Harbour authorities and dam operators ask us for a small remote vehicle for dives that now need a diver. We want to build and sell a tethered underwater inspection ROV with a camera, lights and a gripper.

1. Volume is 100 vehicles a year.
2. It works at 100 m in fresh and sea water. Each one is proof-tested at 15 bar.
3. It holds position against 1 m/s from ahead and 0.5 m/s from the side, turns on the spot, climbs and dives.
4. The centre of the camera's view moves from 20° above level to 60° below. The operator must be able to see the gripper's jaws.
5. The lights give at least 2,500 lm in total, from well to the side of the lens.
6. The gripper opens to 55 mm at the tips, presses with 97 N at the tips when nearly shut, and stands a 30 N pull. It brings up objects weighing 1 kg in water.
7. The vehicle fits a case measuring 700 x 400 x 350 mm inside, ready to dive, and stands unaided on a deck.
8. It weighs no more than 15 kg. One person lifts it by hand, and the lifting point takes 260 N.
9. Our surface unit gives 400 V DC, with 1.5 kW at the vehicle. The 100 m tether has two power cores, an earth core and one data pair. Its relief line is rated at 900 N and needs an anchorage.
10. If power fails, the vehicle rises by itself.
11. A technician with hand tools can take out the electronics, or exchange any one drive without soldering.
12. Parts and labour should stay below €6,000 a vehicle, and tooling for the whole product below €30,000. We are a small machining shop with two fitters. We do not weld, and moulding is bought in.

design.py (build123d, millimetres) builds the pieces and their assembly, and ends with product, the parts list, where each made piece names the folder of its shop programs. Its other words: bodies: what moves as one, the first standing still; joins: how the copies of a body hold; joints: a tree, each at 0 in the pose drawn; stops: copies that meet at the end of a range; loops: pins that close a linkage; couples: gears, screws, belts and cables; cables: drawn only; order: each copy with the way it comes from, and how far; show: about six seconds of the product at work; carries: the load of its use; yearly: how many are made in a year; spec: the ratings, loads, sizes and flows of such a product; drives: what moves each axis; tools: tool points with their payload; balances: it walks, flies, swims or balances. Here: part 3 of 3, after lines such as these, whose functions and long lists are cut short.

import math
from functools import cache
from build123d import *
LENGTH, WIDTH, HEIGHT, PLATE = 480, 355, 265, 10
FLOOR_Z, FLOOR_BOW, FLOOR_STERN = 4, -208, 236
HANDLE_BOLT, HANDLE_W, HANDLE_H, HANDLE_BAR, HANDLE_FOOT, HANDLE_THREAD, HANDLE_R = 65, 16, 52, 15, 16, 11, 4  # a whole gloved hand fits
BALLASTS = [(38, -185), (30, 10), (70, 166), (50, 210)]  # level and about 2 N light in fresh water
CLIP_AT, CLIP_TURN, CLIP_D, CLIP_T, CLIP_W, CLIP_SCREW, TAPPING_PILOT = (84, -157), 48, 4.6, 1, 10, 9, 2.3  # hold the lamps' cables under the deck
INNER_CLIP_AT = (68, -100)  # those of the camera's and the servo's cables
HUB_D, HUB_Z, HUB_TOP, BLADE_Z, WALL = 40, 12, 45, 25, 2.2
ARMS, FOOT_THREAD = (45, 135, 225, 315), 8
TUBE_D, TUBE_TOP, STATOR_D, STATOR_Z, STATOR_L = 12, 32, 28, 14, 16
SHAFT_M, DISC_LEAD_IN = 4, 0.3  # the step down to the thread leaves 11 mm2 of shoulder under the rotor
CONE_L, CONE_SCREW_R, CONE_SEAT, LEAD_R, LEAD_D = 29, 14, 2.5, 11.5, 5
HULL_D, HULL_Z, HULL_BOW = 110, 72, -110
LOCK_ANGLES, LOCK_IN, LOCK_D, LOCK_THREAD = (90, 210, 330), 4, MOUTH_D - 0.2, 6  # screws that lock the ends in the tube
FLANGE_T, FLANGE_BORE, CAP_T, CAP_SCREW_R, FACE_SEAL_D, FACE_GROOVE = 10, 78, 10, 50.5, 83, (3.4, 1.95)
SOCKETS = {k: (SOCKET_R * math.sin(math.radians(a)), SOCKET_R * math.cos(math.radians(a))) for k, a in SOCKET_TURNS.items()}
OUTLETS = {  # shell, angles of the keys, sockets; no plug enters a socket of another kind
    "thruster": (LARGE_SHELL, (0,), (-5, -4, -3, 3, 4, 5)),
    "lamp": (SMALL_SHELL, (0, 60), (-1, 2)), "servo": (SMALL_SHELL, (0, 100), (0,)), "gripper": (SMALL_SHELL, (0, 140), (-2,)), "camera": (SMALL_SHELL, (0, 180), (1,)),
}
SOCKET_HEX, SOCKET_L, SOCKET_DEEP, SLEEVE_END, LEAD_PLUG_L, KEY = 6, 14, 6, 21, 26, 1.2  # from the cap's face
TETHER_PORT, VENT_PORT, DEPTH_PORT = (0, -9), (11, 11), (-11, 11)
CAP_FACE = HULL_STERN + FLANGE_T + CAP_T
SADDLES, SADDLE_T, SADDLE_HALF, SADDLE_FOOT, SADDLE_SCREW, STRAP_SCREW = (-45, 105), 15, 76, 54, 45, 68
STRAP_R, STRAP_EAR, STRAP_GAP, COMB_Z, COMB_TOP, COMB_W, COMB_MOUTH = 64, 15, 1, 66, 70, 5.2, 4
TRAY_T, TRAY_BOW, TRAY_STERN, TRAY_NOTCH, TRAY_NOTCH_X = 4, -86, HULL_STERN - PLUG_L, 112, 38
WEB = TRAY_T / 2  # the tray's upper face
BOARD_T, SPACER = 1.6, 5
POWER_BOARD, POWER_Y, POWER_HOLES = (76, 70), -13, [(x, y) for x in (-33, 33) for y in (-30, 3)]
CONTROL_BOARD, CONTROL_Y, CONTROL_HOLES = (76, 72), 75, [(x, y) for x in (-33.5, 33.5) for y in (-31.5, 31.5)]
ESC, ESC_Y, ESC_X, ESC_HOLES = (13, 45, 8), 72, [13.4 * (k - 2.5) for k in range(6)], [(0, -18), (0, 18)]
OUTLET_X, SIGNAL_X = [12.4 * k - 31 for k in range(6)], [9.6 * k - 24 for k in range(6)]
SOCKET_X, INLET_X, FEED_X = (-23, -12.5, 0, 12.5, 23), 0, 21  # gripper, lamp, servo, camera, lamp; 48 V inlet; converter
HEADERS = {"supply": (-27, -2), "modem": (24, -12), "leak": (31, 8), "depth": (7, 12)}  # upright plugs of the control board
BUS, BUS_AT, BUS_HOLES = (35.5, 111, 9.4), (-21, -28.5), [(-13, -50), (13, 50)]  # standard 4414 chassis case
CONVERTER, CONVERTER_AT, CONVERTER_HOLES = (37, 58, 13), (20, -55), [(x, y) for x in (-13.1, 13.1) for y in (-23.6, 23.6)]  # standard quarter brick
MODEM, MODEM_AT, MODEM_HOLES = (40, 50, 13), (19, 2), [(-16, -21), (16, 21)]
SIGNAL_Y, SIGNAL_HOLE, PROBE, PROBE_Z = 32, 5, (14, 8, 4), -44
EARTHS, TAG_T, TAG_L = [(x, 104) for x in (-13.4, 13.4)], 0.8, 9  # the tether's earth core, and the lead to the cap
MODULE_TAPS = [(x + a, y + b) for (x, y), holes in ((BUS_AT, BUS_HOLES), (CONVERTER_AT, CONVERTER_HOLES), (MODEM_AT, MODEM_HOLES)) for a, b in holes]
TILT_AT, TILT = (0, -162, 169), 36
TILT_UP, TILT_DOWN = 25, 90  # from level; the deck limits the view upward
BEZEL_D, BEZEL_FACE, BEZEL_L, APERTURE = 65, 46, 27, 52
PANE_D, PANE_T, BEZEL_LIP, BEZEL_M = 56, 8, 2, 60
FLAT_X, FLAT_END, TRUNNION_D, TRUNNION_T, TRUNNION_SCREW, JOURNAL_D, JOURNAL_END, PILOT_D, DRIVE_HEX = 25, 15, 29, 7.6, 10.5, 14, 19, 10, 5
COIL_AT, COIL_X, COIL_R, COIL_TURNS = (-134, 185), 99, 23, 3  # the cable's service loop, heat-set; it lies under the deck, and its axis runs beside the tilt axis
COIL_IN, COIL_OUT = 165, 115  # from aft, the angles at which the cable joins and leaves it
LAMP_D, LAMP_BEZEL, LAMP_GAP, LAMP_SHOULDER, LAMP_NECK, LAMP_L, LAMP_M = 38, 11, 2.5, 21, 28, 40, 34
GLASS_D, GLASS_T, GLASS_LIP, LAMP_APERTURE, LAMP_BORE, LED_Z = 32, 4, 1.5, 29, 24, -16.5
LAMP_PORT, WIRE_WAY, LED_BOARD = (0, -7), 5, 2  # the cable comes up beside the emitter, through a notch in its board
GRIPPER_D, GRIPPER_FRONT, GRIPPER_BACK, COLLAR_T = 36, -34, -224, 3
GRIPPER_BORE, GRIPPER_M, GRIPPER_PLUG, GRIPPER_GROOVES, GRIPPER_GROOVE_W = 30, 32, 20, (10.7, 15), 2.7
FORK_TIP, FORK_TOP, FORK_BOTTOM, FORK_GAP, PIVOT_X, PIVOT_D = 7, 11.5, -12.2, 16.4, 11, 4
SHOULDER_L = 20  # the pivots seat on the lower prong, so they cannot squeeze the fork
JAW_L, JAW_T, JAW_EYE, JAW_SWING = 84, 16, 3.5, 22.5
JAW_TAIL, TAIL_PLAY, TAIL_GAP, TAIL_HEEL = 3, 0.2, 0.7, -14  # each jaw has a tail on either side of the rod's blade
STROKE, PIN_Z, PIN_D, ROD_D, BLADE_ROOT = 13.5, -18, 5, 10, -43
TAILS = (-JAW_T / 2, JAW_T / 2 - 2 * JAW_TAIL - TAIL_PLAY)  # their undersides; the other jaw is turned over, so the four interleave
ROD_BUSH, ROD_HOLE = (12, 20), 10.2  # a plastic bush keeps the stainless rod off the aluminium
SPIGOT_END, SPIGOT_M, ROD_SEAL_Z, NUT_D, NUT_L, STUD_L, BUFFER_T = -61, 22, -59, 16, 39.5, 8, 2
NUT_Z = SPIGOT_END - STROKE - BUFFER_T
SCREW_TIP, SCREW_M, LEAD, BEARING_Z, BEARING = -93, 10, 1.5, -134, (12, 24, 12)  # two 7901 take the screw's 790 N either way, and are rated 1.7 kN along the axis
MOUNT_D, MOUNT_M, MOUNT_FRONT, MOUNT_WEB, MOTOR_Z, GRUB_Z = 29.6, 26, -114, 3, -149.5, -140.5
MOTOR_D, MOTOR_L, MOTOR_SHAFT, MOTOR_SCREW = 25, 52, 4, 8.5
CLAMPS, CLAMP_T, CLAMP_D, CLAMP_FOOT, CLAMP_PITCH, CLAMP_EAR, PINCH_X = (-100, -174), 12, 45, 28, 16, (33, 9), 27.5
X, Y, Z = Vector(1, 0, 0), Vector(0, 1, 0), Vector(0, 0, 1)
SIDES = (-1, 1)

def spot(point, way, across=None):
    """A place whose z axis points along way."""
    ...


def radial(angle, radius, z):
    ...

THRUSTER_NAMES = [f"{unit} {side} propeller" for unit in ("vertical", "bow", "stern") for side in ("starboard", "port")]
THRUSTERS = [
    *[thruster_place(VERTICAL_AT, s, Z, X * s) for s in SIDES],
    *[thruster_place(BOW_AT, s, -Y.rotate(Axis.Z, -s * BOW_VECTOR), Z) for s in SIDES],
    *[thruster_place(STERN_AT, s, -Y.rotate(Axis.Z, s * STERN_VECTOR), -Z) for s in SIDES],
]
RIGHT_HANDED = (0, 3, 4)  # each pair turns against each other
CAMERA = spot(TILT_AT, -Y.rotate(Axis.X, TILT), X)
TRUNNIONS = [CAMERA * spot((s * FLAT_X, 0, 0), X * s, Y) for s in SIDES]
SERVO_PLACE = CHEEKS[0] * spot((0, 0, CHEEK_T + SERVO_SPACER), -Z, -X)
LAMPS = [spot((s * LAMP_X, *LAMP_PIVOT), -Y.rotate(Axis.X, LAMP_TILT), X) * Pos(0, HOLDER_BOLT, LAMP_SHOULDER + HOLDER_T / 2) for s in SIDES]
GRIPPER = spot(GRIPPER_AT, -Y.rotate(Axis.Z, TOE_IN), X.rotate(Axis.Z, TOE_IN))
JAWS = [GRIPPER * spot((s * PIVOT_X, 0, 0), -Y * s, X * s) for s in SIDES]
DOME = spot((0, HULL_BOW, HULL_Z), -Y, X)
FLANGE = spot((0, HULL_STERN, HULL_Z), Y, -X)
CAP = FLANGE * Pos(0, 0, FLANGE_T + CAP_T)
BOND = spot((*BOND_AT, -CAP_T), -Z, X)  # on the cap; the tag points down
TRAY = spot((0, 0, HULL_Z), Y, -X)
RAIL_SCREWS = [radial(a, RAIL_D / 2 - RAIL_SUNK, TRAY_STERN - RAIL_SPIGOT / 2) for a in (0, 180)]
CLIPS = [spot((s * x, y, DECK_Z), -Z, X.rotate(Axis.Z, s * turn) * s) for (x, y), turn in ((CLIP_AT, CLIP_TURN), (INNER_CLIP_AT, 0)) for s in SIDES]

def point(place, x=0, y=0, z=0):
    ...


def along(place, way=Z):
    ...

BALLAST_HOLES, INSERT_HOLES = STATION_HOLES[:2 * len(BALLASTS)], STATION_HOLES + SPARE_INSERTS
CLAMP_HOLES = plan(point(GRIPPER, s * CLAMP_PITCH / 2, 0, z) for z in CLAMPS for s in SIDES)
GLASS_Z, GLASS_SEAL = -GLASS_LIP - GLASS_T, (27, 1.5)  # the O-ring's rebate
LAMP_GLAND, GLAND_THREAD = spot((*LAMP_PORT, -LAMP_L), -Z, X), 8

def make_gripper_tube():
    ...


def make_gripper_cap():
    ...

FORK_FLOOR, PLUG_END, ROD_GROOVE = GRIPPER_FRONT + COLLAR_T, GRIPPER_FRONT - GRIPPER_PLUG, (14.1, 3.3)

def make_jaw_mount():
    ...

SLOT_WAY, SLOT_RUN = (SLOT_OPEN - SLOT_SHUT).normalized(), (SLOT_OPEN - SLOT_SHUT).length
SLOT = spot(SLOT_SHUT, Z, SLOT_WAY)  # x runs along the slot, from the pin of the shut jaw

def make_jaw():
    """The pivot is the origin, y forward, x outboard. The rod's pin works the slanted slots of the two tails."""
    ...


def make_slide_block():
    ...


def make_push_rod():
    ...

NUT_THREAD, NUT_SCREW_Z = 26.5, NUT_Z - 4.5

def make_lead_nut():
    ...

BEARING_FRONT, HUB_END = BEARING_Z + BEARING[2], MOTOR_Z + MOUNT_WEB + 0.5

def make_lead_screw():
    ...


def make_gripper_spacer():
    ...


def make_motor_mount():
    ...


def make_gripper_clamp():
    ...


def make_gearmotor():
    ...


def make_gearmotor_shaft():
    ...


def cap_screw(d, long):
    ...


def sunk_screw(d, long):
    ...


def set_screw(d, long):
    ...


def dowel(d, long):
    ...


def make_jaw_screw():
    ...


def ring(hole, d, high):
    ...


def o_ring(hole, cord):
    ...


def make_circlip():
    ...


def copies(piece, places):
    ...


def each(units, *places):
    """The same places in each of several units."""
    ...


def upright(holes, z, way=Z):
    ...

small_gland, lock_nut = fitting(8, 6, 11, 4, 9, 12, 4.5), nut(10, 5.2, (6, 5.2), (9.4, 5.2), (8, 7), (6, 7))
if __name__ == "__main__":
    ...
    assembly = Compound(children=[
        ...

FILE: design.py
        *copies(small_gland, [*each(LAMPS, LAMP_GLAND), TRUNNIONS[1] * Pos(Z=JOURNAL_END), GRIPPER * spot((0, 0, GRIPPER_BACK - COLLAR_T), -Z)]),  # Small gland

        *copies(make_gripper_clamp(), each([GRIPPER], *[Pos(Z=z) for z in CLAMPS])),  # Gripper clamp
        *copies(sunk_screw(5, 16), upright(CLAMP_HOLES, FLOOR_Z, -Z)),  # Clamp screw
        *copies(cap_screw(4, 16), each([GRIPPER], *[spot((PINCH_X, CLAMP_EAR[1], z), Y) for z in CLAMPS])),  # Pinch screw
        GRIPPER * make_gripper_tube(),  # Gripper tube-1
        GRIPPER * make_gripper_cap(),  # Gripper cap-1
        GRIPPER * make_jaw_mount(),  # Jaw mount-1
        *copies(o_ring(GRIPPER_BORE - 4, 2), each([GRIPPER], *[Pos(Z=face + way * (z + GRIPPER_GROOVE_W / 2)) for face, way in ((GRIPPER_FRONT, -1), (GRIPPER_BACK, 1)) for z in GRIPPER_GROOVES])),  # Gripper seal
        GRIPPER * Pos(Z=ROD_SEAL_Z + ROD_GROOVE[1] / 2) * o_ring(ROD_D - 0.5, 2.5),  # Rod seal-1
        GRIPPER * Pos(Z=FORK_FLOOR - ROD_BUSH[1]) * ring(ROD_D + 0.05, *ROD_BUSH),  # Rod bush-1
        GRIPPER * make_push_rod(),  # Push rod-1
        GRIPPER * spot((0, -JAW_T / 2, PIN_Z), Y) * dowel(PIN_D, JAW_T),  # Rod pin-1
        GRIPPER * make_lead_nut(),  # Lead nut-1
        GRIPPER * radial(90, NUT_D / 2, NUT_SCREW_Z) * set_screw(3, 5),  # Nut screw-1
        GRIPPER * Pos(Z=NUT_Z) * ring(ROD_D, NUT_D, BUFFER_T),  # Rod buffer-1
        GRIPPER * make_lead_screw(),  # Lead screw-1
        GRIPPER * Pos(Z=BEARING_Z) * ring(BEARING[0], 15.8, BEARING[2]),  # Bearing inner ring-1
        GRIPPER * Pos(Z=BEARING_Z) * ring(15.9, BEARING[1], BEARING[2]),  # Bearing outer ring-1
        GRIPPER * Pos(Z=BEARING_FRONT) * make_circlip(),  # Circlip-1
        GRIPPER * radial(90, 5.5, GRUB_Z) * set_screw(3, 4),  # Hub screw-1
        GRIPPER * make_gripper_spacer(),  # Gripper spacer-1
        GRIPPER * make_motor_mount(),  # Motor mount-1
        GRIPPER * Pos(Z=MOTOR_Z) * make_gearmotor(),  # Gearmotor-1
        GRIPPER * Pos(Z=MOTOR_Z) * make_gearmotor_shaft(),  # Gearmotor shaft-1
        *copies(cap_screw(3, 8), each([GRIPPER], *[Pos(s * MOTOR_SCREW, 0, MOTOR_Z + MOUNT_WEB) for s in SIDES])),  # Motor screw
        *copies(make_jaw(), JAWS),  # Jaw
        *copies(make_slide_block(), each(JAWS, *[SLOT * Pos(Z=z) for z in TAILS])),  # Slide block
        *copies(make_jaw_screw(), each([GRIPPER], *[spot((s * PIVOT_X, SHOULDER_L - FORK_GAP / 2, 0), Y) for s in SIDES])),  # Jaw screw
    ])


# ================================================================ product
def made(name, material, finish, *threads):
    return {name: {"folder": name.lower().replace(" ", "_"), "material": material, "finish": finish, **({"threads": list(threads)} if threads else {})}}


def unit(name, sold_as, material, finish, grams, *threads):
    return {name: {"bought": sold_as, "material": material, "finish": finish, "grams": grams, **({"threads": list(threads)} if threads else {})}}


def thread(male, d, pitch, start, end):
    start, end = [(0, 0, p) if isinstance(p, (int, float)) else p for p in (start, end)]
    return {"male": male, "d": d, "pitch": pitch, "from": start, "to": end}


ALUMINIUM, STAINLESS, ACETAL, MOULDED = "aluminium 6061-T6", "stainless steel 316", "acetal (POM)", "PBT-GF30"
GREY, BLACK, BLACK_ANODISED, RED_ANODISED, CLEAR_ANODISED = "#3e3e42 plastic", "black plastic", "#18181b anodised", "#a8162a anodised", "aluminium"
# Screws are A4-70. Those without a lock nut, the glands and the threads inside the gripper are set with medium threadlocker, which also keeps the water out of the threads.
# The hull's lock and cap screws, which are undone for service, and the anode take conductive zinc jointing paste instead. Modules and speed controllers lie on heat-conducting paste.
FASTENERS = {
    "Frame screw": "ISO10642 M5x40", "Float bolt": "ISO4762 M6x30", "Handle bolt": "ISO4762 M6x60", "Washer": "ISO7089 M6", "Lock nut": "ISO7040 M6", "Anchor bolt": "ISO10642 M6x20",
    "Ballast screw": "ISO10642 M5x14", "Clip screw": "TAPPING 2.9x9.5", "Arm screw": "ISO10642 M3x10", "Collar screw": "ISO4026 M4x4", "Cone screw": "TAPPING 2.2x9.5", "Pad screw": "ISO10642 M3x14",
    "Post screw": "ISO4762 M3x20", "Hanger screw": "ISO10642 M5x25", "Pedestal screw": "ISO10642 M5x25", "Saddle screw": "ISO10642 M5x25", "Strap screw": "ISO4762 M5x30", "Lock screw": "ISO7380 M3x8", "Cap screw": "ISO4762 M3x16", "Tray screw": "ISO10642 M3x8",
    "Controller screw": "ISO7380 M3x12", "Earth screw": "ISO7380 M3x6", "Board screw": "ISO7380 M3x10", "Module screw": "ISO7380 M3x16", "Camera screw": "TAPPING 2.2x6.5", "Carrier screw": "ISO4762 M2x6", "Trunnion screw": "ISO4762 M3x8",
    "Cheek screw": "ISO10642 M4x20", "Servo screw": "ISO4762 M3x20", "Lamp screw": "ISO10642 M5x45", "Clamp screw": "ISO10642 M5x16", "Pinch screw": "ISO4762 M4x16", "Rod pin": "ISO2338 5x16",
    "Nut screw": "ISO4026 M3x5", "Hub screw": "ISO4026 M3x4", "Motor screw": "ISO4762 M3x8", "Frame dowel": "ISO2338 5x20",
}
SEALS = {"Hull seal": "98x2.5", "Cap seal": "83x2.5", "Window seal": "50x2", "Trunnion seal": "10x1.5", "Glass seal": "27x2", "Bezel seal": "32x3", "Gripper seal": "26x2", "Rod seal": "9.5x2.5"}  # the hull's are drawn stretched on their grooves
THRUSTER_MOTOR = "frameless brushless outrunner motor 35 x 23, nine potted teeth, twelve coated magnets, 48 V 200 W, 90 KV"
SERVO_NAME = "sealed underwater servo 12 V, metal gears, 1 N m, 180 deg, hexagon output, 200 m"
MOTOR_NAME = "gear motor 25 mm, 12 V, 34:1, 330 rpm, 1.1 N m at stall"
BEARING_NAME = "angular contact ball bearing 7901 A5, matched pair face to face, greased, 12 x 24 x 12"


def connectors(kind, socket_name, plug_name, rating, grams):
    (port, _, m, flats, _), keys, _ = OUTLETS[kind]
    code = f"{'keys at ' + ' and '.join(map(str, keys)) + ' deg' if keys[1:] else 'one key'}, {rating}, 300 m"
    return {**unit(socket_name, f"subsea bulkhead socket M{port} x 1 with O-ring and tails, {code}", ALUMINIUM, BLACK_ANODISED, grams, thread(True, port, 1, -CAP_T, 0), thread(True, m, 1, SOCKET_HEX, SOCKET_L)),
            **unit(plug_name, f"subsea cable plug with O-ring and locking sleeve M{m} x 1, {flats} across flats, {code}", "TPU", "black rubber", grams - 3, thread(False, m, 1, SOCKET_HEX + 1, SOCKET_L))}


PIECES = {
    **made("Floor", "HDPE", GREY), **made("Starboard plate", "HDPE", GREY), **made("Port plate", "HDPE", GREY), **made("Bow deck", "HDPE", GREY), **made("Stern deck", "HDPE", GREY),
    **made("Float", "foam", "#efcd1c paint"),
    **made("Float insert", ALUMINIUM, BLACK_ANODISED), **made("Handle sleeve", ALUMINIUM, BLACK_ANODISED), **made("Handle", ALUMINIUM, BLACK_ANODISED), **made("Deck bar", ALUMINIUM, BLACK_ANODISED),
    **made("Tether anchor", STAINLESS, "stainless steel"), **made("Ballast", STAINLESS, "stainless steel"),
    **made("Duct", MOULDED, BLACK), **made("Thruster base", MOULDED, BLACK), **made("Tail cone", MOULDED, BLACK), **made("Right propeller", MOULDED, "#2c3038 plastic"), **made("Left propeller", MOULDED, "#2c3038 plastic"),
    **made("Thruster shaft", STAINLESS, "stainless steel"), **made("Rotor disc", ALUMINIUM, BLACK_ANODISED), **made("Pedestal", ACETAL, BLACK),
    **made("Hanger", ACETAL, BLACK), **made("Saddle", ACETAL, BLACK), **made("Strap", ACETAL, BLACK),
    **made("Hull tube", ALUMINIUM, BLACK_ANODISED), **made("Hull dome", ALUMINIUM, BLACK_ANODISED), **made("Hull flange", ALUMINIUM, BLACK_ANODISED), **made("Hull cap", ALUMINIUM, BLACK_ANODISED),
    **made("Tray", "aluminium 6063-T6", "aluminium"), **made("Power board", "FR4", "green plastic"), **made("Control board", "FR4", "green plastic"),
    **made("Camera housing", ALUMINIUM, CLEAR_ANODISED, thread(True, BEZEL_M, 1, BEZEL_FACE - BEZEL_L + 2, BEZEL_FACE - BEZEL_L + 12)),
    **made("Camera bezel", ALUMINIUM, CLEAR_ANODISED, thread(False, BEZEL_M, 1, BEZEL_FACE - BEZEL_L, BEZEL_FACE - BEZEL_L + 13)),
    **made("Camera window", "acrylic", "clear"), **made("Camera carrier", "PA12", BLACK), **made("Cheek", ACETAL, BLACK),
    **made("Drive trunnion", ALUMINIUM, CLEAR_ANODISED), **made("Cable trunnion", ALUMINIUM, CLEAR_ANODISED),
    **made("Lamp body", ALUMINIUM, CLEAR_ANODISED, thread(True, LAMP_M, 1, -LAMP_BEZEL, GLASS_Z - GLASS_SEAL[1])),
    **made("Lamp bezel", ALUMINIUM, CLEAR_ANODISED, thread(False, LAMP_M, 1, -LAMP_BEZEL, -6)), **made("Lamp holder", ACETAL, BLACK),

    **made("Gripper clamp", ALUMINIUM, CLEAR_ANODISED),
    **made("Gripper tube", ALUMINIUM, BLACK_ANODISED, thread(False, GRIPPER_M, 1, GRIPPER_FRONT, GRIPPER_FRONT - 7), thread(False, GRIPPER_M, 1, GRIPPER_BACK, GRIPPER_BACK + 7)),
    **made("Gripper cap", ALUMINIUM, BLACK_ANODISED, thread(True, GRIPPER_M, 1, GRIPPER_BACK + 1.6, GRIPPER_BACK + 6.6)),
    **made("Jaw mount", ALUMINIUM, RED_ANODISED, thread(True, GRIPPER_M, 1, GRIPPER_FRONT - 1.6, GRIPPER_FRONT - 6.6), thread(True, SPIGOT_M, 1, PLUG_END - 1.6, SPIGOT_END)),
    **made("Gripper spacer", ALUMINIUM, "aluminium", thread(False, SPIGOT_M, 1, PLUG_END, SPIGOT_END - 0.5), thread(True, MOUNT_M, 1, MOUNT_FRONT - 0.8, BEARING_FRONT + 1.5)),
    **made("Motor mount", ALUMINIUM, "aluminium", thread(False, MOUNT_M, 1, MOUNT_FRONT, BEARING_FRONT + 1.8)),
    **made("Push rod", STAINLESS, "stainless steel", thread(True, 6, 1, NUT_Z - 1.6, NUT_Z - STUD_L)),
    **made("Lead nut", "phosphor bronze", "bronze", thread(False, 6, 1, NUT_Z, NUT_Z - STUD_L - 2.5), thread(False, SCREW_M, LEAD, NUT_Z - NUT_L, NUT_Z - NUT_L + NUT_THREAD)),
    **made("Lead screw", "stainless steel 303", "stainless steel", thread(True, SCREW_M, LEAD, SCREW_TIP, BEARING_FRONT + 5)), **made("Jaw", ALUMINIUM, BLACK_ANODISED),
    **made("Slide block", "phenolic laminate", "#4a3524 plastic"),

    **{name: {"bought": size, "material": STAINLESS, "finish": "stainless steel"} for name, size in FASTENERS.items()},
    **{name: {"bought": f"ORING {size}", "material": "rubber NBR", "finish": "black rubber"} for name, size in SEALS.items()},
    "Pad insert": {"bought": "INSERT M3x4"},
    **unit("Bearing inner ring", BEARING_NAME, "bearing steel 100Cr6", "steel", 8), **unit("Bearing outer ring", BEARING_NAME, "bearing steel 100Cr6", "steel", 14),
    **unit("Serrated washer", "serrated lock washer DIN 6798 A 3.2, 6 across, stainless A4", STAINLESS, "stainless steel", 0.06),
    **unit("Barrel nut", "cross dowel barrel nut M5, 10 x 10, slotted, stainless A4", STAINLESS, "blackened steel", 4.9, thread(False, 5, 0.8, (-5, 0, 0), (5, 0, 0))),
    **unit("Ballast insert", "flanged press-in insert for plastics M5, knurled, hole 7, 4.5 long, stainless", STAINLESS, "stainless steel", 1, thread(False, 5, 0.8, -4.5, 1)),
    **unit("Cable clip", "nylon P-clip 4.6 mm, band 10 wide, hole 3.2", "PA6", BLACK, 0.5),
    **unit("Cable sleeve", "silicone tube 4.5 x 7, 20 long", "silicone", "black rubber", 0.5), **unit("Rod buffer", "rubber washer 10 x 16 x 2", "rubber NBR", "black rubber", 0.3),
    **unit("Shaft bush", "flanged plain bush 6 x 8 x 6, flange 12, plastic, for use under water", "filled PPS with solid lubricant", "dark grey plastic", 0.3),
    **unit("Tilt bush", "flanged plain bush 14 x 16 x 8, flange 22, plastic, for use under water", "filled PPS with solid lubricant", "dark grey plastic", 0.9),
    **unit("Rod bush", "plain bush 10 x 12 x 20, plastic, for use under water", "filled PPS with solid lubricant", "dark grey plastic", 1.1),
    **unit("Stator", THRUSTER_MOTOR, "electrical steel and copper in epoxy", "#7a4a22 plastic", 52),
    **unit("Magnet ring", THRUSTER_MOTOR, "stainless steel 430", "stainless steel", 42),
    **unit("Propeller nut", "self-locking dome nut DIN 986 M4, nylon insert, stainless A4", STAINLESS, "stainless steel", 1.5, thread(False, SHAFT_M, 0.7, 0, 6.5)),
    **unit("Small grommet", "rubber grommet for a 5 mm hole, 5 x 3, 4 mm panel", "rubber EPDM", "black rubber", 0.2),
    **unit("Earth tag", "crimp ring terminal M3 for 1.5 mm2, bare, toothed", "copper", "tin", 0.3),
    **unit("Window gasket", "flat sealing ring 52 x 56 x 0.5", "rubber NBR", "black rubber", 0.2), **unit("Glass gasket", "flat sealing ring 29 x 32 x 0.5", "rubber NBR", "black rubber", 0.1),
    **unit("Shaft collar", "shaft collar DIN 705 6 x 12 x 8, stainless A4", STAINLESS, "stainless steel", 5, thread(False, 4, 0.7, (0, 6, 4), (0, 3, 4))),
    **connectors("thruster", "Hull socket", "Lead plug", "6 contacts, 60 V 5 A each", 9),
    **connectors("lamp", "Lamp socket", "Lamp plug", "2 contacts, 30 V 4 A each", 6), **connectors("servo", "Servo socket", "Servo plug", "3 contacts, 30 V 4 A each", 6),
    **connectors("gripper", "Gripper socket", "Gripper plug", "2 contacts, 30 V 4 A each", 6), **connectors("camera", "Camera socket", "Camera plug", "6 contacts, 30 V 1.5 A each", 6),
    **unit("Small gland", "subsea cable gland M8 x 1 with O-ring, cable 4.5 mm, 300 m", ALUMINIUM, BLACK_ANODISED, 3, thread(True, 8, 1, -6, 0)),
    **unit("Tether socket", "subsea bulkhead power socket M12 x 1 with O-ring, 5 contacts with leading earth, 600 V 10 A", STAINLESS, "black rubber", 45, thread(True, 12, 1, -12, 0)),
    **unit("Vent plug", "vacuum test vent plug M10 x 1 with O-ring and 5 mm hexagon socket", ALUMINIUM, RED_ANODISED, 8, thread(True, 10, 1, -10, 0)),
    **unit("Depth sensor", "pressure and temperature sensor 30 bar, I2C, M10 x 1 with O-ring", ALUMINIUM, RED_ANODISED, 9, thread(True, 10, 1, -14, 0)),
    **unit("Anode", "zinc pencil anode 14 x 20, steel core with M4 stud", "zinc", "zinc", 22, thread(True, 4, 0.7, -7, 0)),
    **unit("Leak probe", "leak probe with sponge tip, 3.3 V", "FR4", "blue plastic", 1),
    **unit("Board spacer", "aluminium round spacer M3 x 5, plain, outside 6", ALUMINIUM, "aluminium", 0.3),
    **unit("Servo spacer", "aluminium round spacer M3 x 10, plain, outside 6", ALUMINIUM, "aluminium", 0.6),
    **unit("Speed controller", "brushless speed controller 60 V 15 A, reversible, sensorless, opto-isolated input, plug-in phases, on an aluminium base", "FR4", "blue plastic", 14),
    **unit("Bus converter", "isolated DC bus converter, chassis mount, fixed ratio 8:1, 400 V to 50 V, 35 A, 97 % efficient, with inrush, overload and heat protection", ALUMINIUM, BLACK, 145),
    **unit("Converter", "DC converter quarter brick, 48 V to 12 V, 120 W", ALUMINIUM, BLACK, 70),
    **unit("Modem", "tether modem 12 V 3 W, two-wire Ethernet with serial port", "FR4", "dark grey plastic", 35),
    **unit("Camera module", "IP camera module 1080p with H.264 encoder and M12 lens, 12 V 2 W", "FR4", BLACK, 16),
    **unit("Tilt servo", SERVO_NAME, ALUMINIUM, BLACK_ANODISED, 72), **unit("Tilt servo output", SERVO_NAME, STAINLESS, "stainless steel", 3),
    **unit("LED module", "LED module 12 V 15 W, 1500 lm, with driver and thermal foldback, on an aluminium-core board with a wire notch and two solder pads", ALUMINIUM, "white plastic", 3),
    **unit("Reflector", "faceted LED reflector 24 x 8.5, foot 12, 60 deg", ALUMINIUM, "chrome", 1), **unit("Lamp glass", "toughened glass disc 32 x 4", "glass", "clear", 8),
    **unit("Gearmotor", MOTOR_NAME, "steel", "zinc steel", 96, *[thread(False, 3, 0.5, (s * MOTOR_SCREW, 0, 0), (s * MOTOR_SCREW, 0, -6)) for s in SIDES]), **unit("Gearmotor shaft", MOTOR_NAME, "steel", "steel", 2),
    **unit("Circlip", "shaft circlip DIN 471 12 x 1, groove 11.5 x 1.1", "spring steel", "blackened steel", 0.6),
    **unit("Jaw screw", "shoulder screw 4 x 20, M3, stainless A4", STAINLESS, "stainless steel", 2.9, thread(True, 3, 0.5, -SHOULDER_L - 4, -SHOULDER_L)),
}


def named(piece, *numbers):
    return [f"{piece}-{n}" for n in numbers]


def share(piece, k, count):
    """The copies of a piece in unit k, which takes count of them."""
    return named(piece, *range(k * count + 1, (k + 1) * count + 1))


def propeller(k):
    hand = [n for n in range(len(THRUSTERS)) if (n in RIGHT_HANDED) == (k in RIGHT_HANDED)]
    return f"{'Right' if k in RIGHT_HANDED else 'Left'} propeller-{hand.index(k) + 1}"


def put(pieces, way=None, travel=40, **more):
    return {"put": [pieces] if isinstance(pieces, str) else pieces, **({"from": way, "travel": travel} if way is not None else {}), **more}


def group(name, *steps):
    return {"group": name, "steps": list(steps)}


def stretched(*seals):
    return put(list(seals), in_place="opened")  # O-rings are stretched or folded into their grooves


def thruster_steps(k):
    """The stator comes with lead and plug: the lead is laid sideways into the slots of base and cone, and the duct goes on from the other end."""
    t, n = THRUSTERS[k], k + 1
    up, (lower, upper) = along(t), share("Shaft bush", k, 2)
    mounting = [put(f"{'Hanger' if k < 4 else 'Pedestal'}-{k % 2 + 1}", along(t, X), 15), put(share("Post screw", k - 2, 4), along(t, X), 80)] if k >= 2 else []
    return [
        group(f"rotor {n}", put(f"Thruster shaft-{n}"), put(f"Rotor disc-{n}", up, 25), put(f"Magnet ring-{n}", -up, 50)),
        group(f"duct {n}", put(f"Duct-{n}"), put(share("Pad insert", k, 4), along(t, X), 10)),
        group(f"thruster {n}", put(f"Thruster base-{n}"), put(lower, -up, 10), put(upper, up, 10), put(f"Stator-{n}", up, 25), put(f"@rotor {n}", up, 50), put(f"Shaft collar-{n}", -up, 15),
              put(f"Collar screw-{n}", along(t, Y), 10), put(f"Tail cone-{n}", -up, 15), put(share("Cone screw", k, 2), -up, 35), put(propeller(k), up, 45), put(f"Propeller nut-{n}", up, 10), put(f"@duct {n}", up, 60),
              *[put(name, along(t, X.rotate(Axis.Z, a)), 12) for name, a in zip(share("Arm screw", k, 4), ARMS)], *mounting),
    ]


def lamp_steps(k):
    """The cable's open end is fed through gland and body, and soldered to the LED's pads before the reflector goes in."""
    n, out = k + 1, along(LAMPS[k])
    return group(f"lamp {n}", put(f"Lamp body-{n}"), put(f"Small gland-{n}", -out, 12), put(f"LED module-{n}", out, 15), put(f"Reflector-{n}", out, 15), stretched(f"Bezel seal-{n}"), put(f"Glass seal-{n}", out, 5), put(f"Lamp glass-{n}", out, 10),
                 put(f"Glass gasket-{n}", out, 5), put(f"Lamp bezel-{n}", out, 15), put(f"Lamp holder-{n}", -out, 35))


def dowels(*pairs):
    return [put([f"Frame dowel-{2 * pair + k + 1}" for pair in pairs], X * s, 20) for k, s in enumerate(SIDES)]


SIGHT, REACH = along(CAMERA), along(GRIPPER)
SMALL_SOCKETS, SMALL_PLUGS = [named(f"Lamp {half}", 1, 2) + [f"{kind} {half}-1" for kind in ("Servo", "Gripper", "Camera")] for half in ("socket", "plug")]
ORDER = [
    *[step for k in range(len(THRUSTERS)) for step in thruster_steps(k)], lamp_steps(0), lamp_steps(1),
    group("lead screw", put("Lead screw-1"), put(["Bearing inner ring-1", "Bearing outer ring-1"], REACH, 46), put("Circlip-1", in_place="opened")),
    group("drive", put("Motor mount-1"), put(["Gearmotor-1", "Gearmotor shaft-1"], -REACH, 20), put(named("Motor screw", 1, 2), REACH, 46), put("@lead screw", REACH, 41), put("Hub screw-1", Z, 18), put("Gripper spacer-1", REACH, 35)),
    *[group(f"jaw {k + 1}", put(f"Jaw-{k + 1}"), *[put(block, along(jaw) * s, 12) for block, s in zip(share("Slide block", k, 2), SIDES)]) for k, jaw in enumerate(JAWS)],
    group("head", put("Jaw mount-1"), put("Rod bush-1", REACH, 60), stretched("Rod seal-1", *named("Gripper seal", 1, 2))),
    group("jaws", put("Push rod-1"), *[put(f"@jaw {k + 1}", along(jaw, X), 30) for k, jaw in enumerate(JAWS)], put("Rod pin-1", Z, 20)),
    group("gripper cap", put("Gripper cap-1"), stretched(*named("Gripper seal", 3, 4)), put("Small gland-4", -REACH, 12)),
    group("gripper", put("@head"), put("@jaws", REACH, 95), put(named("Jaw screw", 1, 2), Z, 27), put("Rod buffer-1", -REACH, 15), put("Lead nut-1", -REACH, 15), put("Nut screw-1", Z, 10),
          put("@drive", -REACH, 70), put("Gripper tube-1", -REACH, 176), put("@gripper cap", -REACH, 25)),

    group("camera module", put("Camera carrier-1"), put("Camera module-1", -SIGHT, 25), put(named("Camera screw", 1, 2), -SIGHT, 25)),
    *[group(f"cheek {n}", put(f"Cheek-{n}"), put(f"Tilt bush-{n}", X * -s, 12)) for n, s in zip((1, 2), SIDES)],
    group("camera", put("Camera housing-1"), put("@camera module", SIGHT, 45), put(named("Carrier screw", 1, 2), SIGHT, 15), put("Window seal-1", SIGHT, 5), put("Trunnion seal-1", X, 8), put("Camera window-1", SIGHT, 10), put("Window gasket-1", SIGHT, 5), put("Camera bezel-1", SIGHT, 30),
          put("Drive trunnion-1", -X, 10), put(named("Trunnion screw", 1, 2), -X, 20), put("Cable trunnion-1", X, 10), put(named("Trunnion screw", 3, 4), X, 20), put("Cable sleeve-1", X, 30), put("@cheek 1", -X, 15), put("@cheek 2", X, 15), put("Small gland-3", X, 12),
          put(share("Servo spacer", 0, 4), -X, 10), put(["Tilt servo-1", "Tilt servo output-1"], -X, 25), put(share("Servo screw", 0, 4), -X, 45)),

    group("tray", put("Tray-1"), put(share("Small grommet", 0, 6), Z, 8), put(share("Speed controller", 0, 6) + named("Earth tag", 1, 2), -Z, 30), put(share("Controller screw", 0, 12) + named("Earth screw", 1, 2), -Z, 30),
          put(["Bus converter-1", "Converter-1", "Modem-1"], Z, 30), put(share("Module screw", 0, len(MODULE_TAPS)), Z, 30), put(share("Board spacer", 0, 4), -Z, 25), put("Power board-1", -Z, 25),
          put(share("Board screw", 0, 4), -Z, 30), put(share("Board spacer", 1, 4), Z, 25), put("Control board-1", Z, 25), put(share("Board screw", 1, 4), Z, 30)),
    group("cap", put("Hull cap-1"), put("Tether socket-1", Y, 20), put(["Vent plug-1", "Depth sensor-1"], Y, 40), put(share("Hull socket", 0, 6) + SMALL_SOCKETS, Y, 40), put("Anode-1", X, 12),
          put("Serrated washer-13", -Y, 8), put("Earth tag-3", -Y, 8), put("Earth screw-3", -Y, 12)),
    group("rack", put("Hull flange-1"), stretched(*named("Hull seal", 3, 4)), put("Leak probe-1", -Y, 10), put("@tray", -Y, 20), *[put(f"Tray screw-{k + 1}", along(TRAY * screw), 12) for k, screw in enumerate(RAIL_SCREWS)],
          put("Cap seal-1", Y, 10), put("@cap", Y, 20), put(share("Serrated washer", 1, 6), Y, 35), put(share("Cap screw", 0, 6), Y, 45)),
    group("dome", put("Hull dome-1"), stretched(*named("Hull seal", 1, 2))),
    group("hull", put("Hull tube-1"), put("@rack", Y, 250), put("@dome", -Y, 30),
          *[put(f"{piece}-{3 * e + k + 1}", along(end, X.rotate(Axis.Z, a)), 12) for e, end in enumerate((DOME, FLANGE)) for k, a in enumerate(LOCK_ANGLES) for piece in ("Serrated washer", "Lock screw")]),

    group("float", put("Float-1"), put(share("Float insert", 0, 4), -Z, 30), put(named("Handle sleeve", 1, 2), -Z, 45)),
    group("stern deck", put("Stern deck-1"), put(share("Barrel nut", 3, 4), -Z, 15), *dowels(3), put("Tether anchor-1", -Z, 15), put(named("Anchor bolt", 1, 2), Z, 25), put(named("Lock nut", 1, 2), -Z, 15)),
    group("top", put("Bow deck-1"), put(share("Barrel nut", 2, 4), -Z, 15), *dowels(2), put("@thruster 3", -Z, 20), put("@thruster 4", -Z, 20), put(share("Hanger screw", 0, 4), Z, 30), put("@camera", -Z, 20), put(share("Cheek screw", 0, 4), Z, 25),
          put(named("Cable clip", 3, 4), -Z, 8), put(named("Clip screw", 3, 4), -Z, 12),
          put("@float", Z, 20), put("@stern deck", -Z, 20), put(share("Washer", 0, 4), -Z, 8), put(share("Float bolt", 0, 4), -Z, 35), put("Handle-1", Z, 20), put(named("Deck bar", 1, 2), (Y - Z).normalized(), 240), put(named("Handle bolt", 1, 2), -Z, 65)),

    put("Floor-1"), put(share("Barrel nut", 0, 8), -Z, 15), *dowels(0, 1), put(share("Ballast insert", 0, len(INSERT_HOLES)), Z, 10),
    put(named("Saddle", 1, 2) + named("Gripper clamp", 1, 2), Z, 20), put(share("Saddle screw", 0, 4) + share("Clamp screw", 0, 4), -Z, 30),
    put("@thruster 5", Z, 20), put("@thruster 6", Z, 20), put(share("Pedestal screw", 0, 4), -Z, 30), put("@gripper", REACH, 181), put(named("Pinch screw", 1, 2), Z, 20),
    put("@hull", Z, 120), put(named("Strap", 1, 2), Z, 65), put(share("Strap screw", 0, 4), Z, 35),
    put("Starboard plate-1", -X, 20), put(share("Frame screw", 0, 4), -X, 45), put("@top", path=[[8, 0, 0], [0, 0, 200]]), put(share("Frame screw", 1, 4), -X, 45), put("Port plate-1", X, 20), put(share("Frame screw", 1, 8), X, 45),
    *[step for k, s in enumerate(SIDES) for step in (put(f"@thruster {k + 1}", Z, 105), put(share("Pad screw", k, 4), X * s, 20), put(f"@lamp {k + 1}", along(LAMPS[k]), 70), put(f"Lamp screw-{k + 1}", X * s, 50))],
    put(named("Cable clip", 1, 2), -Z, 8), put(named("Clip screw", 1, 2), -Z, 12),
    put(share("Lead plug", 0, 6) + SMALL_PLUGS, Y, 30),  # each unit comes with its lead; the sleeves are tightened from astern, to 0.6 N m, with slotted box spanners 19 and 16 across, before the leads go into the combs
    put(share("Ballast", 0, len(BALLASTS)), -Z, 12), put(share("Ballast screw", 0, len(BALLAST_HOLES)), -Z, 20),  # trimmed last, in the tank
]


def cable(d, *corners, finish="black rubber"):
    """A cable in straight runs, bent at each corner to a little over three diameters."""
    p = [Vector(c) for c in corners]
    ways = [(b - a).normalized() for a, b in zip(p, p[1:])]
    through = [["frame", p[0], ways[0]]]
    for corner, u, v in zip(p[1:], ways, ways[1:]):
        reach = 3.3 * d * math.tan(math.radians(u.get_angle(v)) / 2)
        through += [["frame", corner - u * reach, u], ["frame", corner + v * reach, v]]
    return {"d": d, "finish": finish, "through": through + [["frame", p[-1], ways[-1]]]}


def on_coil(part):
    """A point of the service loop, which winds inboard from the camera's end (0) to the clip's (1)."""
    angle = COIL_IN + (COIL_OUT - COIL_IN - 360 * COIL_TURNS) * part
    return Vector(COIL_X + (INNER_CLIP_AT[0] - COIL_X) * part, *COIL_AT) + Y.rotate(Axis.X, angle) * COIL_R


def camera_cable(*corners):
    """Straight runs to the clip, the service loop, and a wide bend into the tilt axis. 550 mm are free: even as a pure twist, the tilt gives only 110 deg a metre."""
    lead, steps = cable(THIN, *corners, on_coil(1)), 12 * COIL_TURNS
    lead["through"] += [["frame", on_coil(k / steps), (on_coil(k / steps) - on_coil(k / steps + 0.001)).normalized()] for k in reversed(range(steps))]
    lead["through"] += [["camera", point(CAMERA, x), -X] for x in (COIL_X - COIL_R, 7)]
    return lead


def aboard(x, y, z):
    return Vector(x, y, HULL_Z + z)


def from_plug(k, turn=18):
    """From the plug in socket k to the first corner behind it."""
    x, z = SOCKETS[k]
    return [aboard(x, CAP_FACE + LEAD_PLUG_L + y, z) for y in (0, turn)]


def in_lane(k, lane, last, turn=18):
    """The same, then up and forward through the combs."""
    return [*from_plug(k, turn), aboard(lane, CAP_FACE + LEAD_PLUG_L + turn, COMB_Z), aboard(lane, last, COMB_Z)]


def tails(k, terminal):
    """In the hull, from a terminal to socket k."""
    x, z = SOCKETS[k]
    return cable(3.5, terminal, terminal + Y * 13, aboard(x, TRAY_STERN + 12, z), aboard(x, CAP_FACE - CAP_T, z), finish="grey rubber")


def from_tether(x, z):
    return [aboard(x, CAP_FACE - 12 - y, TETHER_PORT[1] + z) for y in (0, 14)]


def to_stator(k, corner=-40):
    return [point(THRUSTERS[k], -LEAD_R, 0, z) for z in (corner, STATOR_Z)]


def through_clip(k, reach):
    return [point(CLIPS[k], 0, SIDES[k % 2] * y, CLIP_D / 2 + CLIP_T) for y in (-reach, reach)]


def to_tag(k):
    x, y = EARTHS[k]
    return [aboard(x, y + TAG_L + beyond, -WEB - 1.2) for beyond in (9, -1)]


def to_header(name, high):
    x, y = HEADERS[name]
    return [aboard(x, CONTROL_Y + y, z) for z in (high, CONTROL_TOP + 2)]


PAST_COMB, THIN, PLUG_Z, CONTROL_TOP = SADDLES[0] - 22, 4.5, -WEB - SPACER - BOARD_T - 4, WEB + SPACER + BOARD_T
POWER_BOW, POWER_STERN, ESC_BOW, CONTROL_BOW = POWER_Y - POWER_BOARD[1] / 2, POWER_Y + POWER_BOARD[1] / 2, ESC_Y - ESC[1] / 2, CONTROL_Y - CONTROL_BOARD[1] / 2
EARTH_GREEN = "#9bc53d rubber"
BUS_BOW, BUS_STERN, NOSE = BUS_AT[1] - BUS[1] / 2, BUS_AT[1] + BUS[1] / 2, TRAY_BOW - 16
# Rails and their cables:
#   400 V DC, 3.8 A at peak: isolated surface supply with 6 A fuse, insulation monitor, stop button and contactor; 100 m of tether, 2 x 1.5 mm2, which drop 9 V; socket (10 A); bus converter.
#     The stop button takes this rail, and so every drive, off.
#   Earth: the tether's core ends on a screw of its own in the bare tray, and a lead of 1.5 mm2 runs from a second one to the cap's dry side. The tray is screwed to the flange's bare spigot.
#     Cap and tube are bonded to flange and dome by their twelve screws, which run in bare threads and press serrated washers into bare seats. So earth and anode reach every part of the hull;
#     after each closing it is tested, to 0.1 ohm at most from the socket's earth contact.
#   48 V (50 idle), 30 A at peak: the bus converter (35 A), two leads of 4 mm2, the power board (35 A). Six outlets (10 A), each behind an 8 A fuse, feed the speed controllers (15 A),
#     and each of these its stator (4.7 A at peak): two contacts a phase in socket and plug, then polyurethane cable 3 x 0.5 mm2, 5 mm across.
#   12 V, 7 A: the converter, behind a 5 A fuse. Through the control board it feeds the gripper's bridge (limited to 2.9 A, cut after 2.5 s) and, each behind a quick fuse,
#     the two lamps (1.25 A, fuse 2 A), the servo (1 A, fuse 2 A), the camera (0.2 A, fuse 0.75 A) and the modem (0.25 A, fuse 0.75 A).
#   3.3 V, 0.1 A: the control board's regulator, for microcontroller, inertial sensor, depth sensor, leak probe and the speed controllers' inputs.
# A cable of several cores is drawn as one strand, without its ties and the boards' plugs
CABLES = [
    *[cable(LEAD_D, *in_lane(3 * s, 28 * s, 75, 33), (s * 75, 28, 130), *to_stator(k, -58)) for k, s in zip((0, 1), SIDES)],
    *[cable(LEAD_D, *from_plug(5 * s, 22), aboard(21 * s, CAP_FACE + 59, 0), aboard(20 * s, CAP_FACE + 59, COMB_Z), aboard(20 * s, 55, COMB_Z), (s * 66, 12, 110), *to_stator(k, -42)) for k, s in zip((2, 3), SIDES)],
    *[cable(LEAD_D, *from_plug(4 * s, 30), *to_stator(k, -44)) for k, s in zip((4, 5), SIDES)],
    *[cable(THIN, *in_lane(g, 4 * s, PAST_COMB, 25), (s * 42, -106, 198), *through_clip(k, 29), (s * 135, -172, 212), *[point(LAMPS[k], *LAMP_PORT, z) for z in (-LAMP_L - 24, LED_Z + LED_BOARD)]) for k, s, g in ((0, -1, -1), (1, 1, 2))],
    cable(THIN, *in_lane(0, -12, PAST_COMB), *through_clip(2, 20), *[point(SERVO_PLACE, 0, 22, -22) + Y * y for y in (24, 10)]),
    camera_cable(*in_lane(1, 12, PAST_COMB), *through_clip(3, 20)),
    cable(THIN, *from_plug(-2, 16), (-58, CAP_FACE + 42, 110), (-58, 135, 110), (-84, 115, 92), (-84, 40, 24), point(GRIPPER, z=GRIPPER_BACK - 50), point(GRIPPER, z=MOTOR_Z - MOTOR_L)),
    *[tails(k, aboard(x, ESC_Y + ESC[1] / 2, -WEB - ESC[2] / 2)) for k, x in zip((-3, -4, -5, 5, 4, 3), ESC_X)],
    *[tails(k, aboard(x, CONTROL_Y + CONTROL_BOARD[1] / 2 - 7, CONTROL_TOP + 3)) for k, x in zip(range(-2, 3), SOCKET_X)],
    cable(1.2, *[aboard(0, TRAY_NOTCH + 5.5, z) for z in (PROBE_Z + PROBE[1] / 2, -30)], aboard(27, TRAY_NOTCH + 5.5, -16), aboard(29, TRAY_NOTCH + 3, 8), aboard(33, TRAY_NOTCH, 24), *to_header("leak", 24), finish="blue rubber"),
    cable(2, point(CAP, *DEPTH_PORT, -14), point(CAP, *DEPTH_PORT, -26), aboard(HEADERS["depth"][0], 112, 24), *to_header("depth", 24), finish="green rubber"),
    *[cable(2.6, *from_tether(x, 0), aboard(x - 6.5, 118, 30), aboard(to, 80, 28), *[aboard(to, BUS_STERN - 12, z) for z in (28, WEB + BUS[2])], finish=colour) for x, to, colour in ((-3, -17, "brown rubber"), (0, -12, "blue rubber"))],
    cable(2.2, *from_tether(-2, -3), *to_tag(0), finish=EARTH_GREEN),
    cable(2.2, *[point(CAP * BOND, 0, y, 1.2) for y in (TAG_L - 1, TAG_L + 8)], point(CAP * BOND, 0, TAG_L + 8, 14), *to_tag(1), finish=EARTH_GREEN),
    cable(2, *from_tether(3, 2), aboard(4, 118, 28), aboard(0, 100, 26), aboard(0, 40, 26), *[aboard(MODEM_AT[0] - 8, MODEM_AT[1], z) for z in (26, WEB + MODEM[2])], finish="orange rubber"),
    *[cable(4, *[aboard(BUS_AT[0] + 5 * s - 3, y, WEB + BUS[2] / 2) for y in (BUS_BOW, NOSE)], *[aboard(INLET_X + 3.6 * s, y, PLUG_Z) for y in (NOSE, POWER_BOW + 15)], finish=colour) for s, colour in zip(SIDES, ("red rubber", "black rubber"))],
    *[cable(3.2, aboard(x, POWER_STERN - 12, PLUG_Z), aboard(x, POWER_STERN + 4, PLUG_Z), aboard(e, ESC_BOW - 6, -8), aboard(e, ESC_BOW, -8), finish="red rubber") for x, e in zip(OUTLET_X, ESC_X)],
    *[cable(1.4, aboard(0.88 * e, ESC_BOW, -4), aboard(0.88 * e, ESC_BOW - 4, -4), aboard(x, SIGNAL_Y, -9), aboard(x, SIGNAL_Y, CONTROL_TOP + 2), aboard(x, CONTROL_BOW + 5, CONTROL_TOP + 2), finish="white rubber") for x, e in zip(SIGNAL_X, ESC_X)],
    cable(2.5, aboard(FEED_X, POWER_BOW + 12, PLUG_Z), aboard(FEED_X, NOSE, PLUG_Z), *[aboard(CONVERTER_AT[0], y, 8) for y in (NOSE, CONVERTER_AT[1] - CONVERTER[1] / 2)], finish="red rubber"),
    cable(3.2, *[aboard(*CONVERTER_AT, z) for z in (WEB + CONVERTER[2], 34)], *to_header("supply", 34), finish="yellow rubber"),
    cable(3, *[aboard(MODEM_AT[0] + 6, MODEM_AT[1], z) for z in (WEB + MODEM[2], 28)], *to_header("modem", 28), finish="grey rubber"),
]

TRAVEL = STROKE / LEAD * 360
ROTATING = ["Thruster shaft", "Rotor disc", "Magnet ring", "Shaft collar", "Collar screw", "Propeller nut"]
JAW_NAMES = ("starboard jaw", "port jaw")
BLOCKS = {f"{name} {tail} block": (name, jaw * SLOT * Pos(Z=z + JAW_TAIL / 2)) for name, jaw in zip(JAW_NAMES, JAWS) for tail, z in zip(("outer", "inner"), TAILS)}


def hinge(name, place, way, moves=None, **more):
    return {"name": name, "type": "hinge", "on": "frame", "moves": moves or name, "at": point(place), "axis": way, **more}


def spin(turns, *thrusters):
    return {THRUSTER_NAMES[k]: 360 * turns * (1 if k in RIGHT_HANDED else -1) for k in thrusters}


product = {
    "name": "Underwater inspection ROV",
    "yearly": 100,
    "pieces": PIECES,
    "bodies": {
        "frame": ["Floor-1"],
        **{name: [propeller(k), *[f"{piece}-{k + 1}" for piece in ROTATING]] for k, name in enumerate(THRUSTER_NAMES)},
        "camera": [*[f"{piece}-1" for piece in ("Camera housing", "Camera bezel", "Camera window", "Window seal", "Window gasket", "Camera carrier", "Camera module", "Drive trunnion", "Cable trunnion", "Trunnion seal", "Cable sleeve", "Tilt servo output")],
                   *named("Camera screw", 1, 2), *named("Carrier screw", 1, 2), *share("Trunnion screw", 0, 4), "Small gland-3"],
        "lead screw": ["Lead screw-1", "Bearing inner ring-1", "Circlip-1", "Hub screw-1", "Gearmotor shaft-1"],
        "push rod": ["Push rod-1", "Rod pin-1", "Lead nut-1", "Nut screw-1", "Rod buffer-1"],
        "starboard jaw": ["Jaw-1"],
        "port jaw": ["Jaw-2"],
        **{block: [f"Slide block-{k + 1}"] for k, block in enumerate(BLOCKS)},
    },
    "joins": [
        *[[name, "Float-1", "glue"] for name in share("Float insert", 0, 4) + named("Handle sleeve", 1, 2)],
        *[join for k in range(len(THRUSTERS)) for join in (
            *[[name, f"Duct-{k + 1}", "press"] for name in share("Pad insert", k, 4)],  # melted in
            *[[name, f"Thruster base-{k + 1}", "press"] for name in share("Shaft bush", k, 2)],  # sold oversize; drawn as pressed in, like the tilt bushes
            [f"Stator-{k + 1}", f"Thruster base-{k + 1}", "glue"], [f"Rotor disc-{k + 1}", f"Thruster shaft-{k + 1}", "press"], [f"Magnet ring-{k + 1}", f"Rotor disc-{k + 1}", "glue"])],
        ["Leak probe-1", "Hull flange-1", "glue"],  # on adhesive tape, which peels off for exchange
        *[[name, plate, "press"] for plate, barrels, pins in (("Floor-1", share("Barrel nut", 0, 8), share("Frame dowel", 0, 4)), ("Bow deck-1", share("Barrel nut", 2, 4), share("Frame dowel", 2, 2)),
                                                              ("Stern deck-1", share("Barrel nut", 3, 4), share("Frame dowel", 3, 2))) for name in barrels + pins],
        *[join for n in (1, 2) for join in ([f"Strap-{n}", "Hull tube-1", "clamp"], [f"Gripper clamp-{n}", "Gripper tube-1", "clamp"], [f"Lamp holder-{n}", f"Lamp body-{n}", "clamp"], [f"Tilt bush-{n}", f"Cheek-{n}", "press"])],
        *[join for n in (1, 2) for join in ([f"LED module-{n}", f"Lamp body-{n}", "glue"], [f"Reflector-{n}", f"LED module-{n}", "glue"])],  # heat-conducting adhesive
        *[[name, "Floor-1", "press"] for name in share("Ballast insert", 0, len(INSERT_HOLES))], ["Cable sleeve-1", "Cable trunnion-1", "press"],  # the sleeve is swollen tight by its cable
        ["Rod buffer-1", "Lead nut-1", "glue"], ["Rod pin-1", "Push rod-1", "press"], ["Rod bush-1", "Jaw mount-1", "press"], ["Bearing inner ring-1", "Lead screw-1", "press"],
    ],
    "joints": [
        *[hinge(name, t * Pos(Z=BLADE_Z), along(t)) for name, t in zip(THRUSTER_NAMES, THRUSTERS)],
        hinge("camera tilt", CAMERA, X, "camera", range=[-TILT - TILT_UP, TILT_DOWN - TILT]),
        hinge("grip", GRIPPER * Pos(Z=BEARING_Z), -REACH, "lead screw", range=[0, TRAVEL]),
        {"name": "push rod", "type": "slide", "on": "frame", "moves": "push rod", "at": point(GRIPPER, z=ROD_SEAL_Z), "axis": REACH, "range": [0, STROKE]},
        *[hinge(name, jaw, Z * s, range=[0, JAW_SWING]) for name, jaw, s in zip(JAW_NAMES, JAWS, SIDES)],
        *[{"name": block, "type": "slide", "on": jaw, "moves": block, "at": point(place), "axis": along(place, X), "range": [0, SLOT_RUN]} for block, (jaw, place) in BLOCKS.items()],
    ],
    "couples": [{"follows": "push rod", "drive": "grip", "ratio": LEAD / 360, "between": ["Lead nut-1", "Lead screw-1"]}],
    "loops": [{"between": [block, "push rod"], "at": point(place), "axis": Z} for block, (_, place) in BLOCKS.items()],
    "stops": [{"joint": "push rod", "at": 0, "between": ["Jaw-1", "Jaw-2"]}, {"joint": "push rod", "at": STROKE, "between": ["Rod buffer-1", "Jaw mount-1"]}],
    "drives": [
        *[{"joint": name, "by": [f"Stator-{k + 1}", f"Magnet ring-{k + 1}"], "rated": 0.35, "peak": 0.5, "speed": 21600} for k, name in enumerate(THRUSTER_NAMES)],
        {"joint": "camera tilt", "by": ["Tilt servo-1", "Tilt servo output-1"], "rated": 0.35, "peak": 1, "speed": 60},
        {"joint": "grip", "by": ["Gearmotor-1", "Gearmotor shaft-1"], "rated": 0.3, "peak": 0.6, "speed": 1980},  # peak: at the bridge's limit of 2.9 A
    ],
    "tools": [{"on": "Jaw-1", "at": point(GRIPPER, z=JAW_L / 2), "payload_kg": 1}],
    "balances": True,  # it swims; ashore it stands on its skids
    "cables": CABLES,
    "order": ORDER,
    "show": [
        {"move": {**spin(3, 0, 1), "camera tilt": -TILT - TILT_UP}, "seconds": 1.2},
        {"light": True, "seconds": 0.3},
        {"move": {**spin(6, 0, 1), **spin(4, 2, 3, 4, 5), "camera tilt": 20, "grip": TRAVEL}, "seconds": 1.7},
        {"move": {**spin(8, 0, 1), **spin(6, 2, 3, 4, 5), "camera tilt": -10, "grip": 0}, "seconds": 1.7},
        {"move": {**spin(4, 0, 1), **spin(3, 2, 3, 4, 5), "camera tilt": 0}, "seconds": 1.2},
    ],
    "carries": [{"on": ["Jaw-1", "Jaw-2"], "newtons": 10}],
    "spec": {
        "grams": 12300,
        "size": [WIDTH, None, HEIGHT + HANDLE_H], "volts": 400, "watts": 1500, "ip": 68,  # sealed for 100 m of water
        "work": [{"drive": "grip", "by": "motor", "out": "port jaw", "travel": JAW_SWING, "newtons": 97 * JAW_L, "rated": 600}],  # 97 N are asked at the tips when nearly shut (they give 105 to 175, by friction), a third of that wide open
        "loads": [{"on": "Tether anchor-1", "newtons": 900, "way": [0, 1, 0]}, {"on": "Handle-1", "newtons": 260, "way": [0, 0, 1]},  # the tether's rating; twice the weight
                  {"on": "Jaw-1", "newtons": 30, "way": [0, -1, 0]}],  # the gripper's rated pull
    },
}
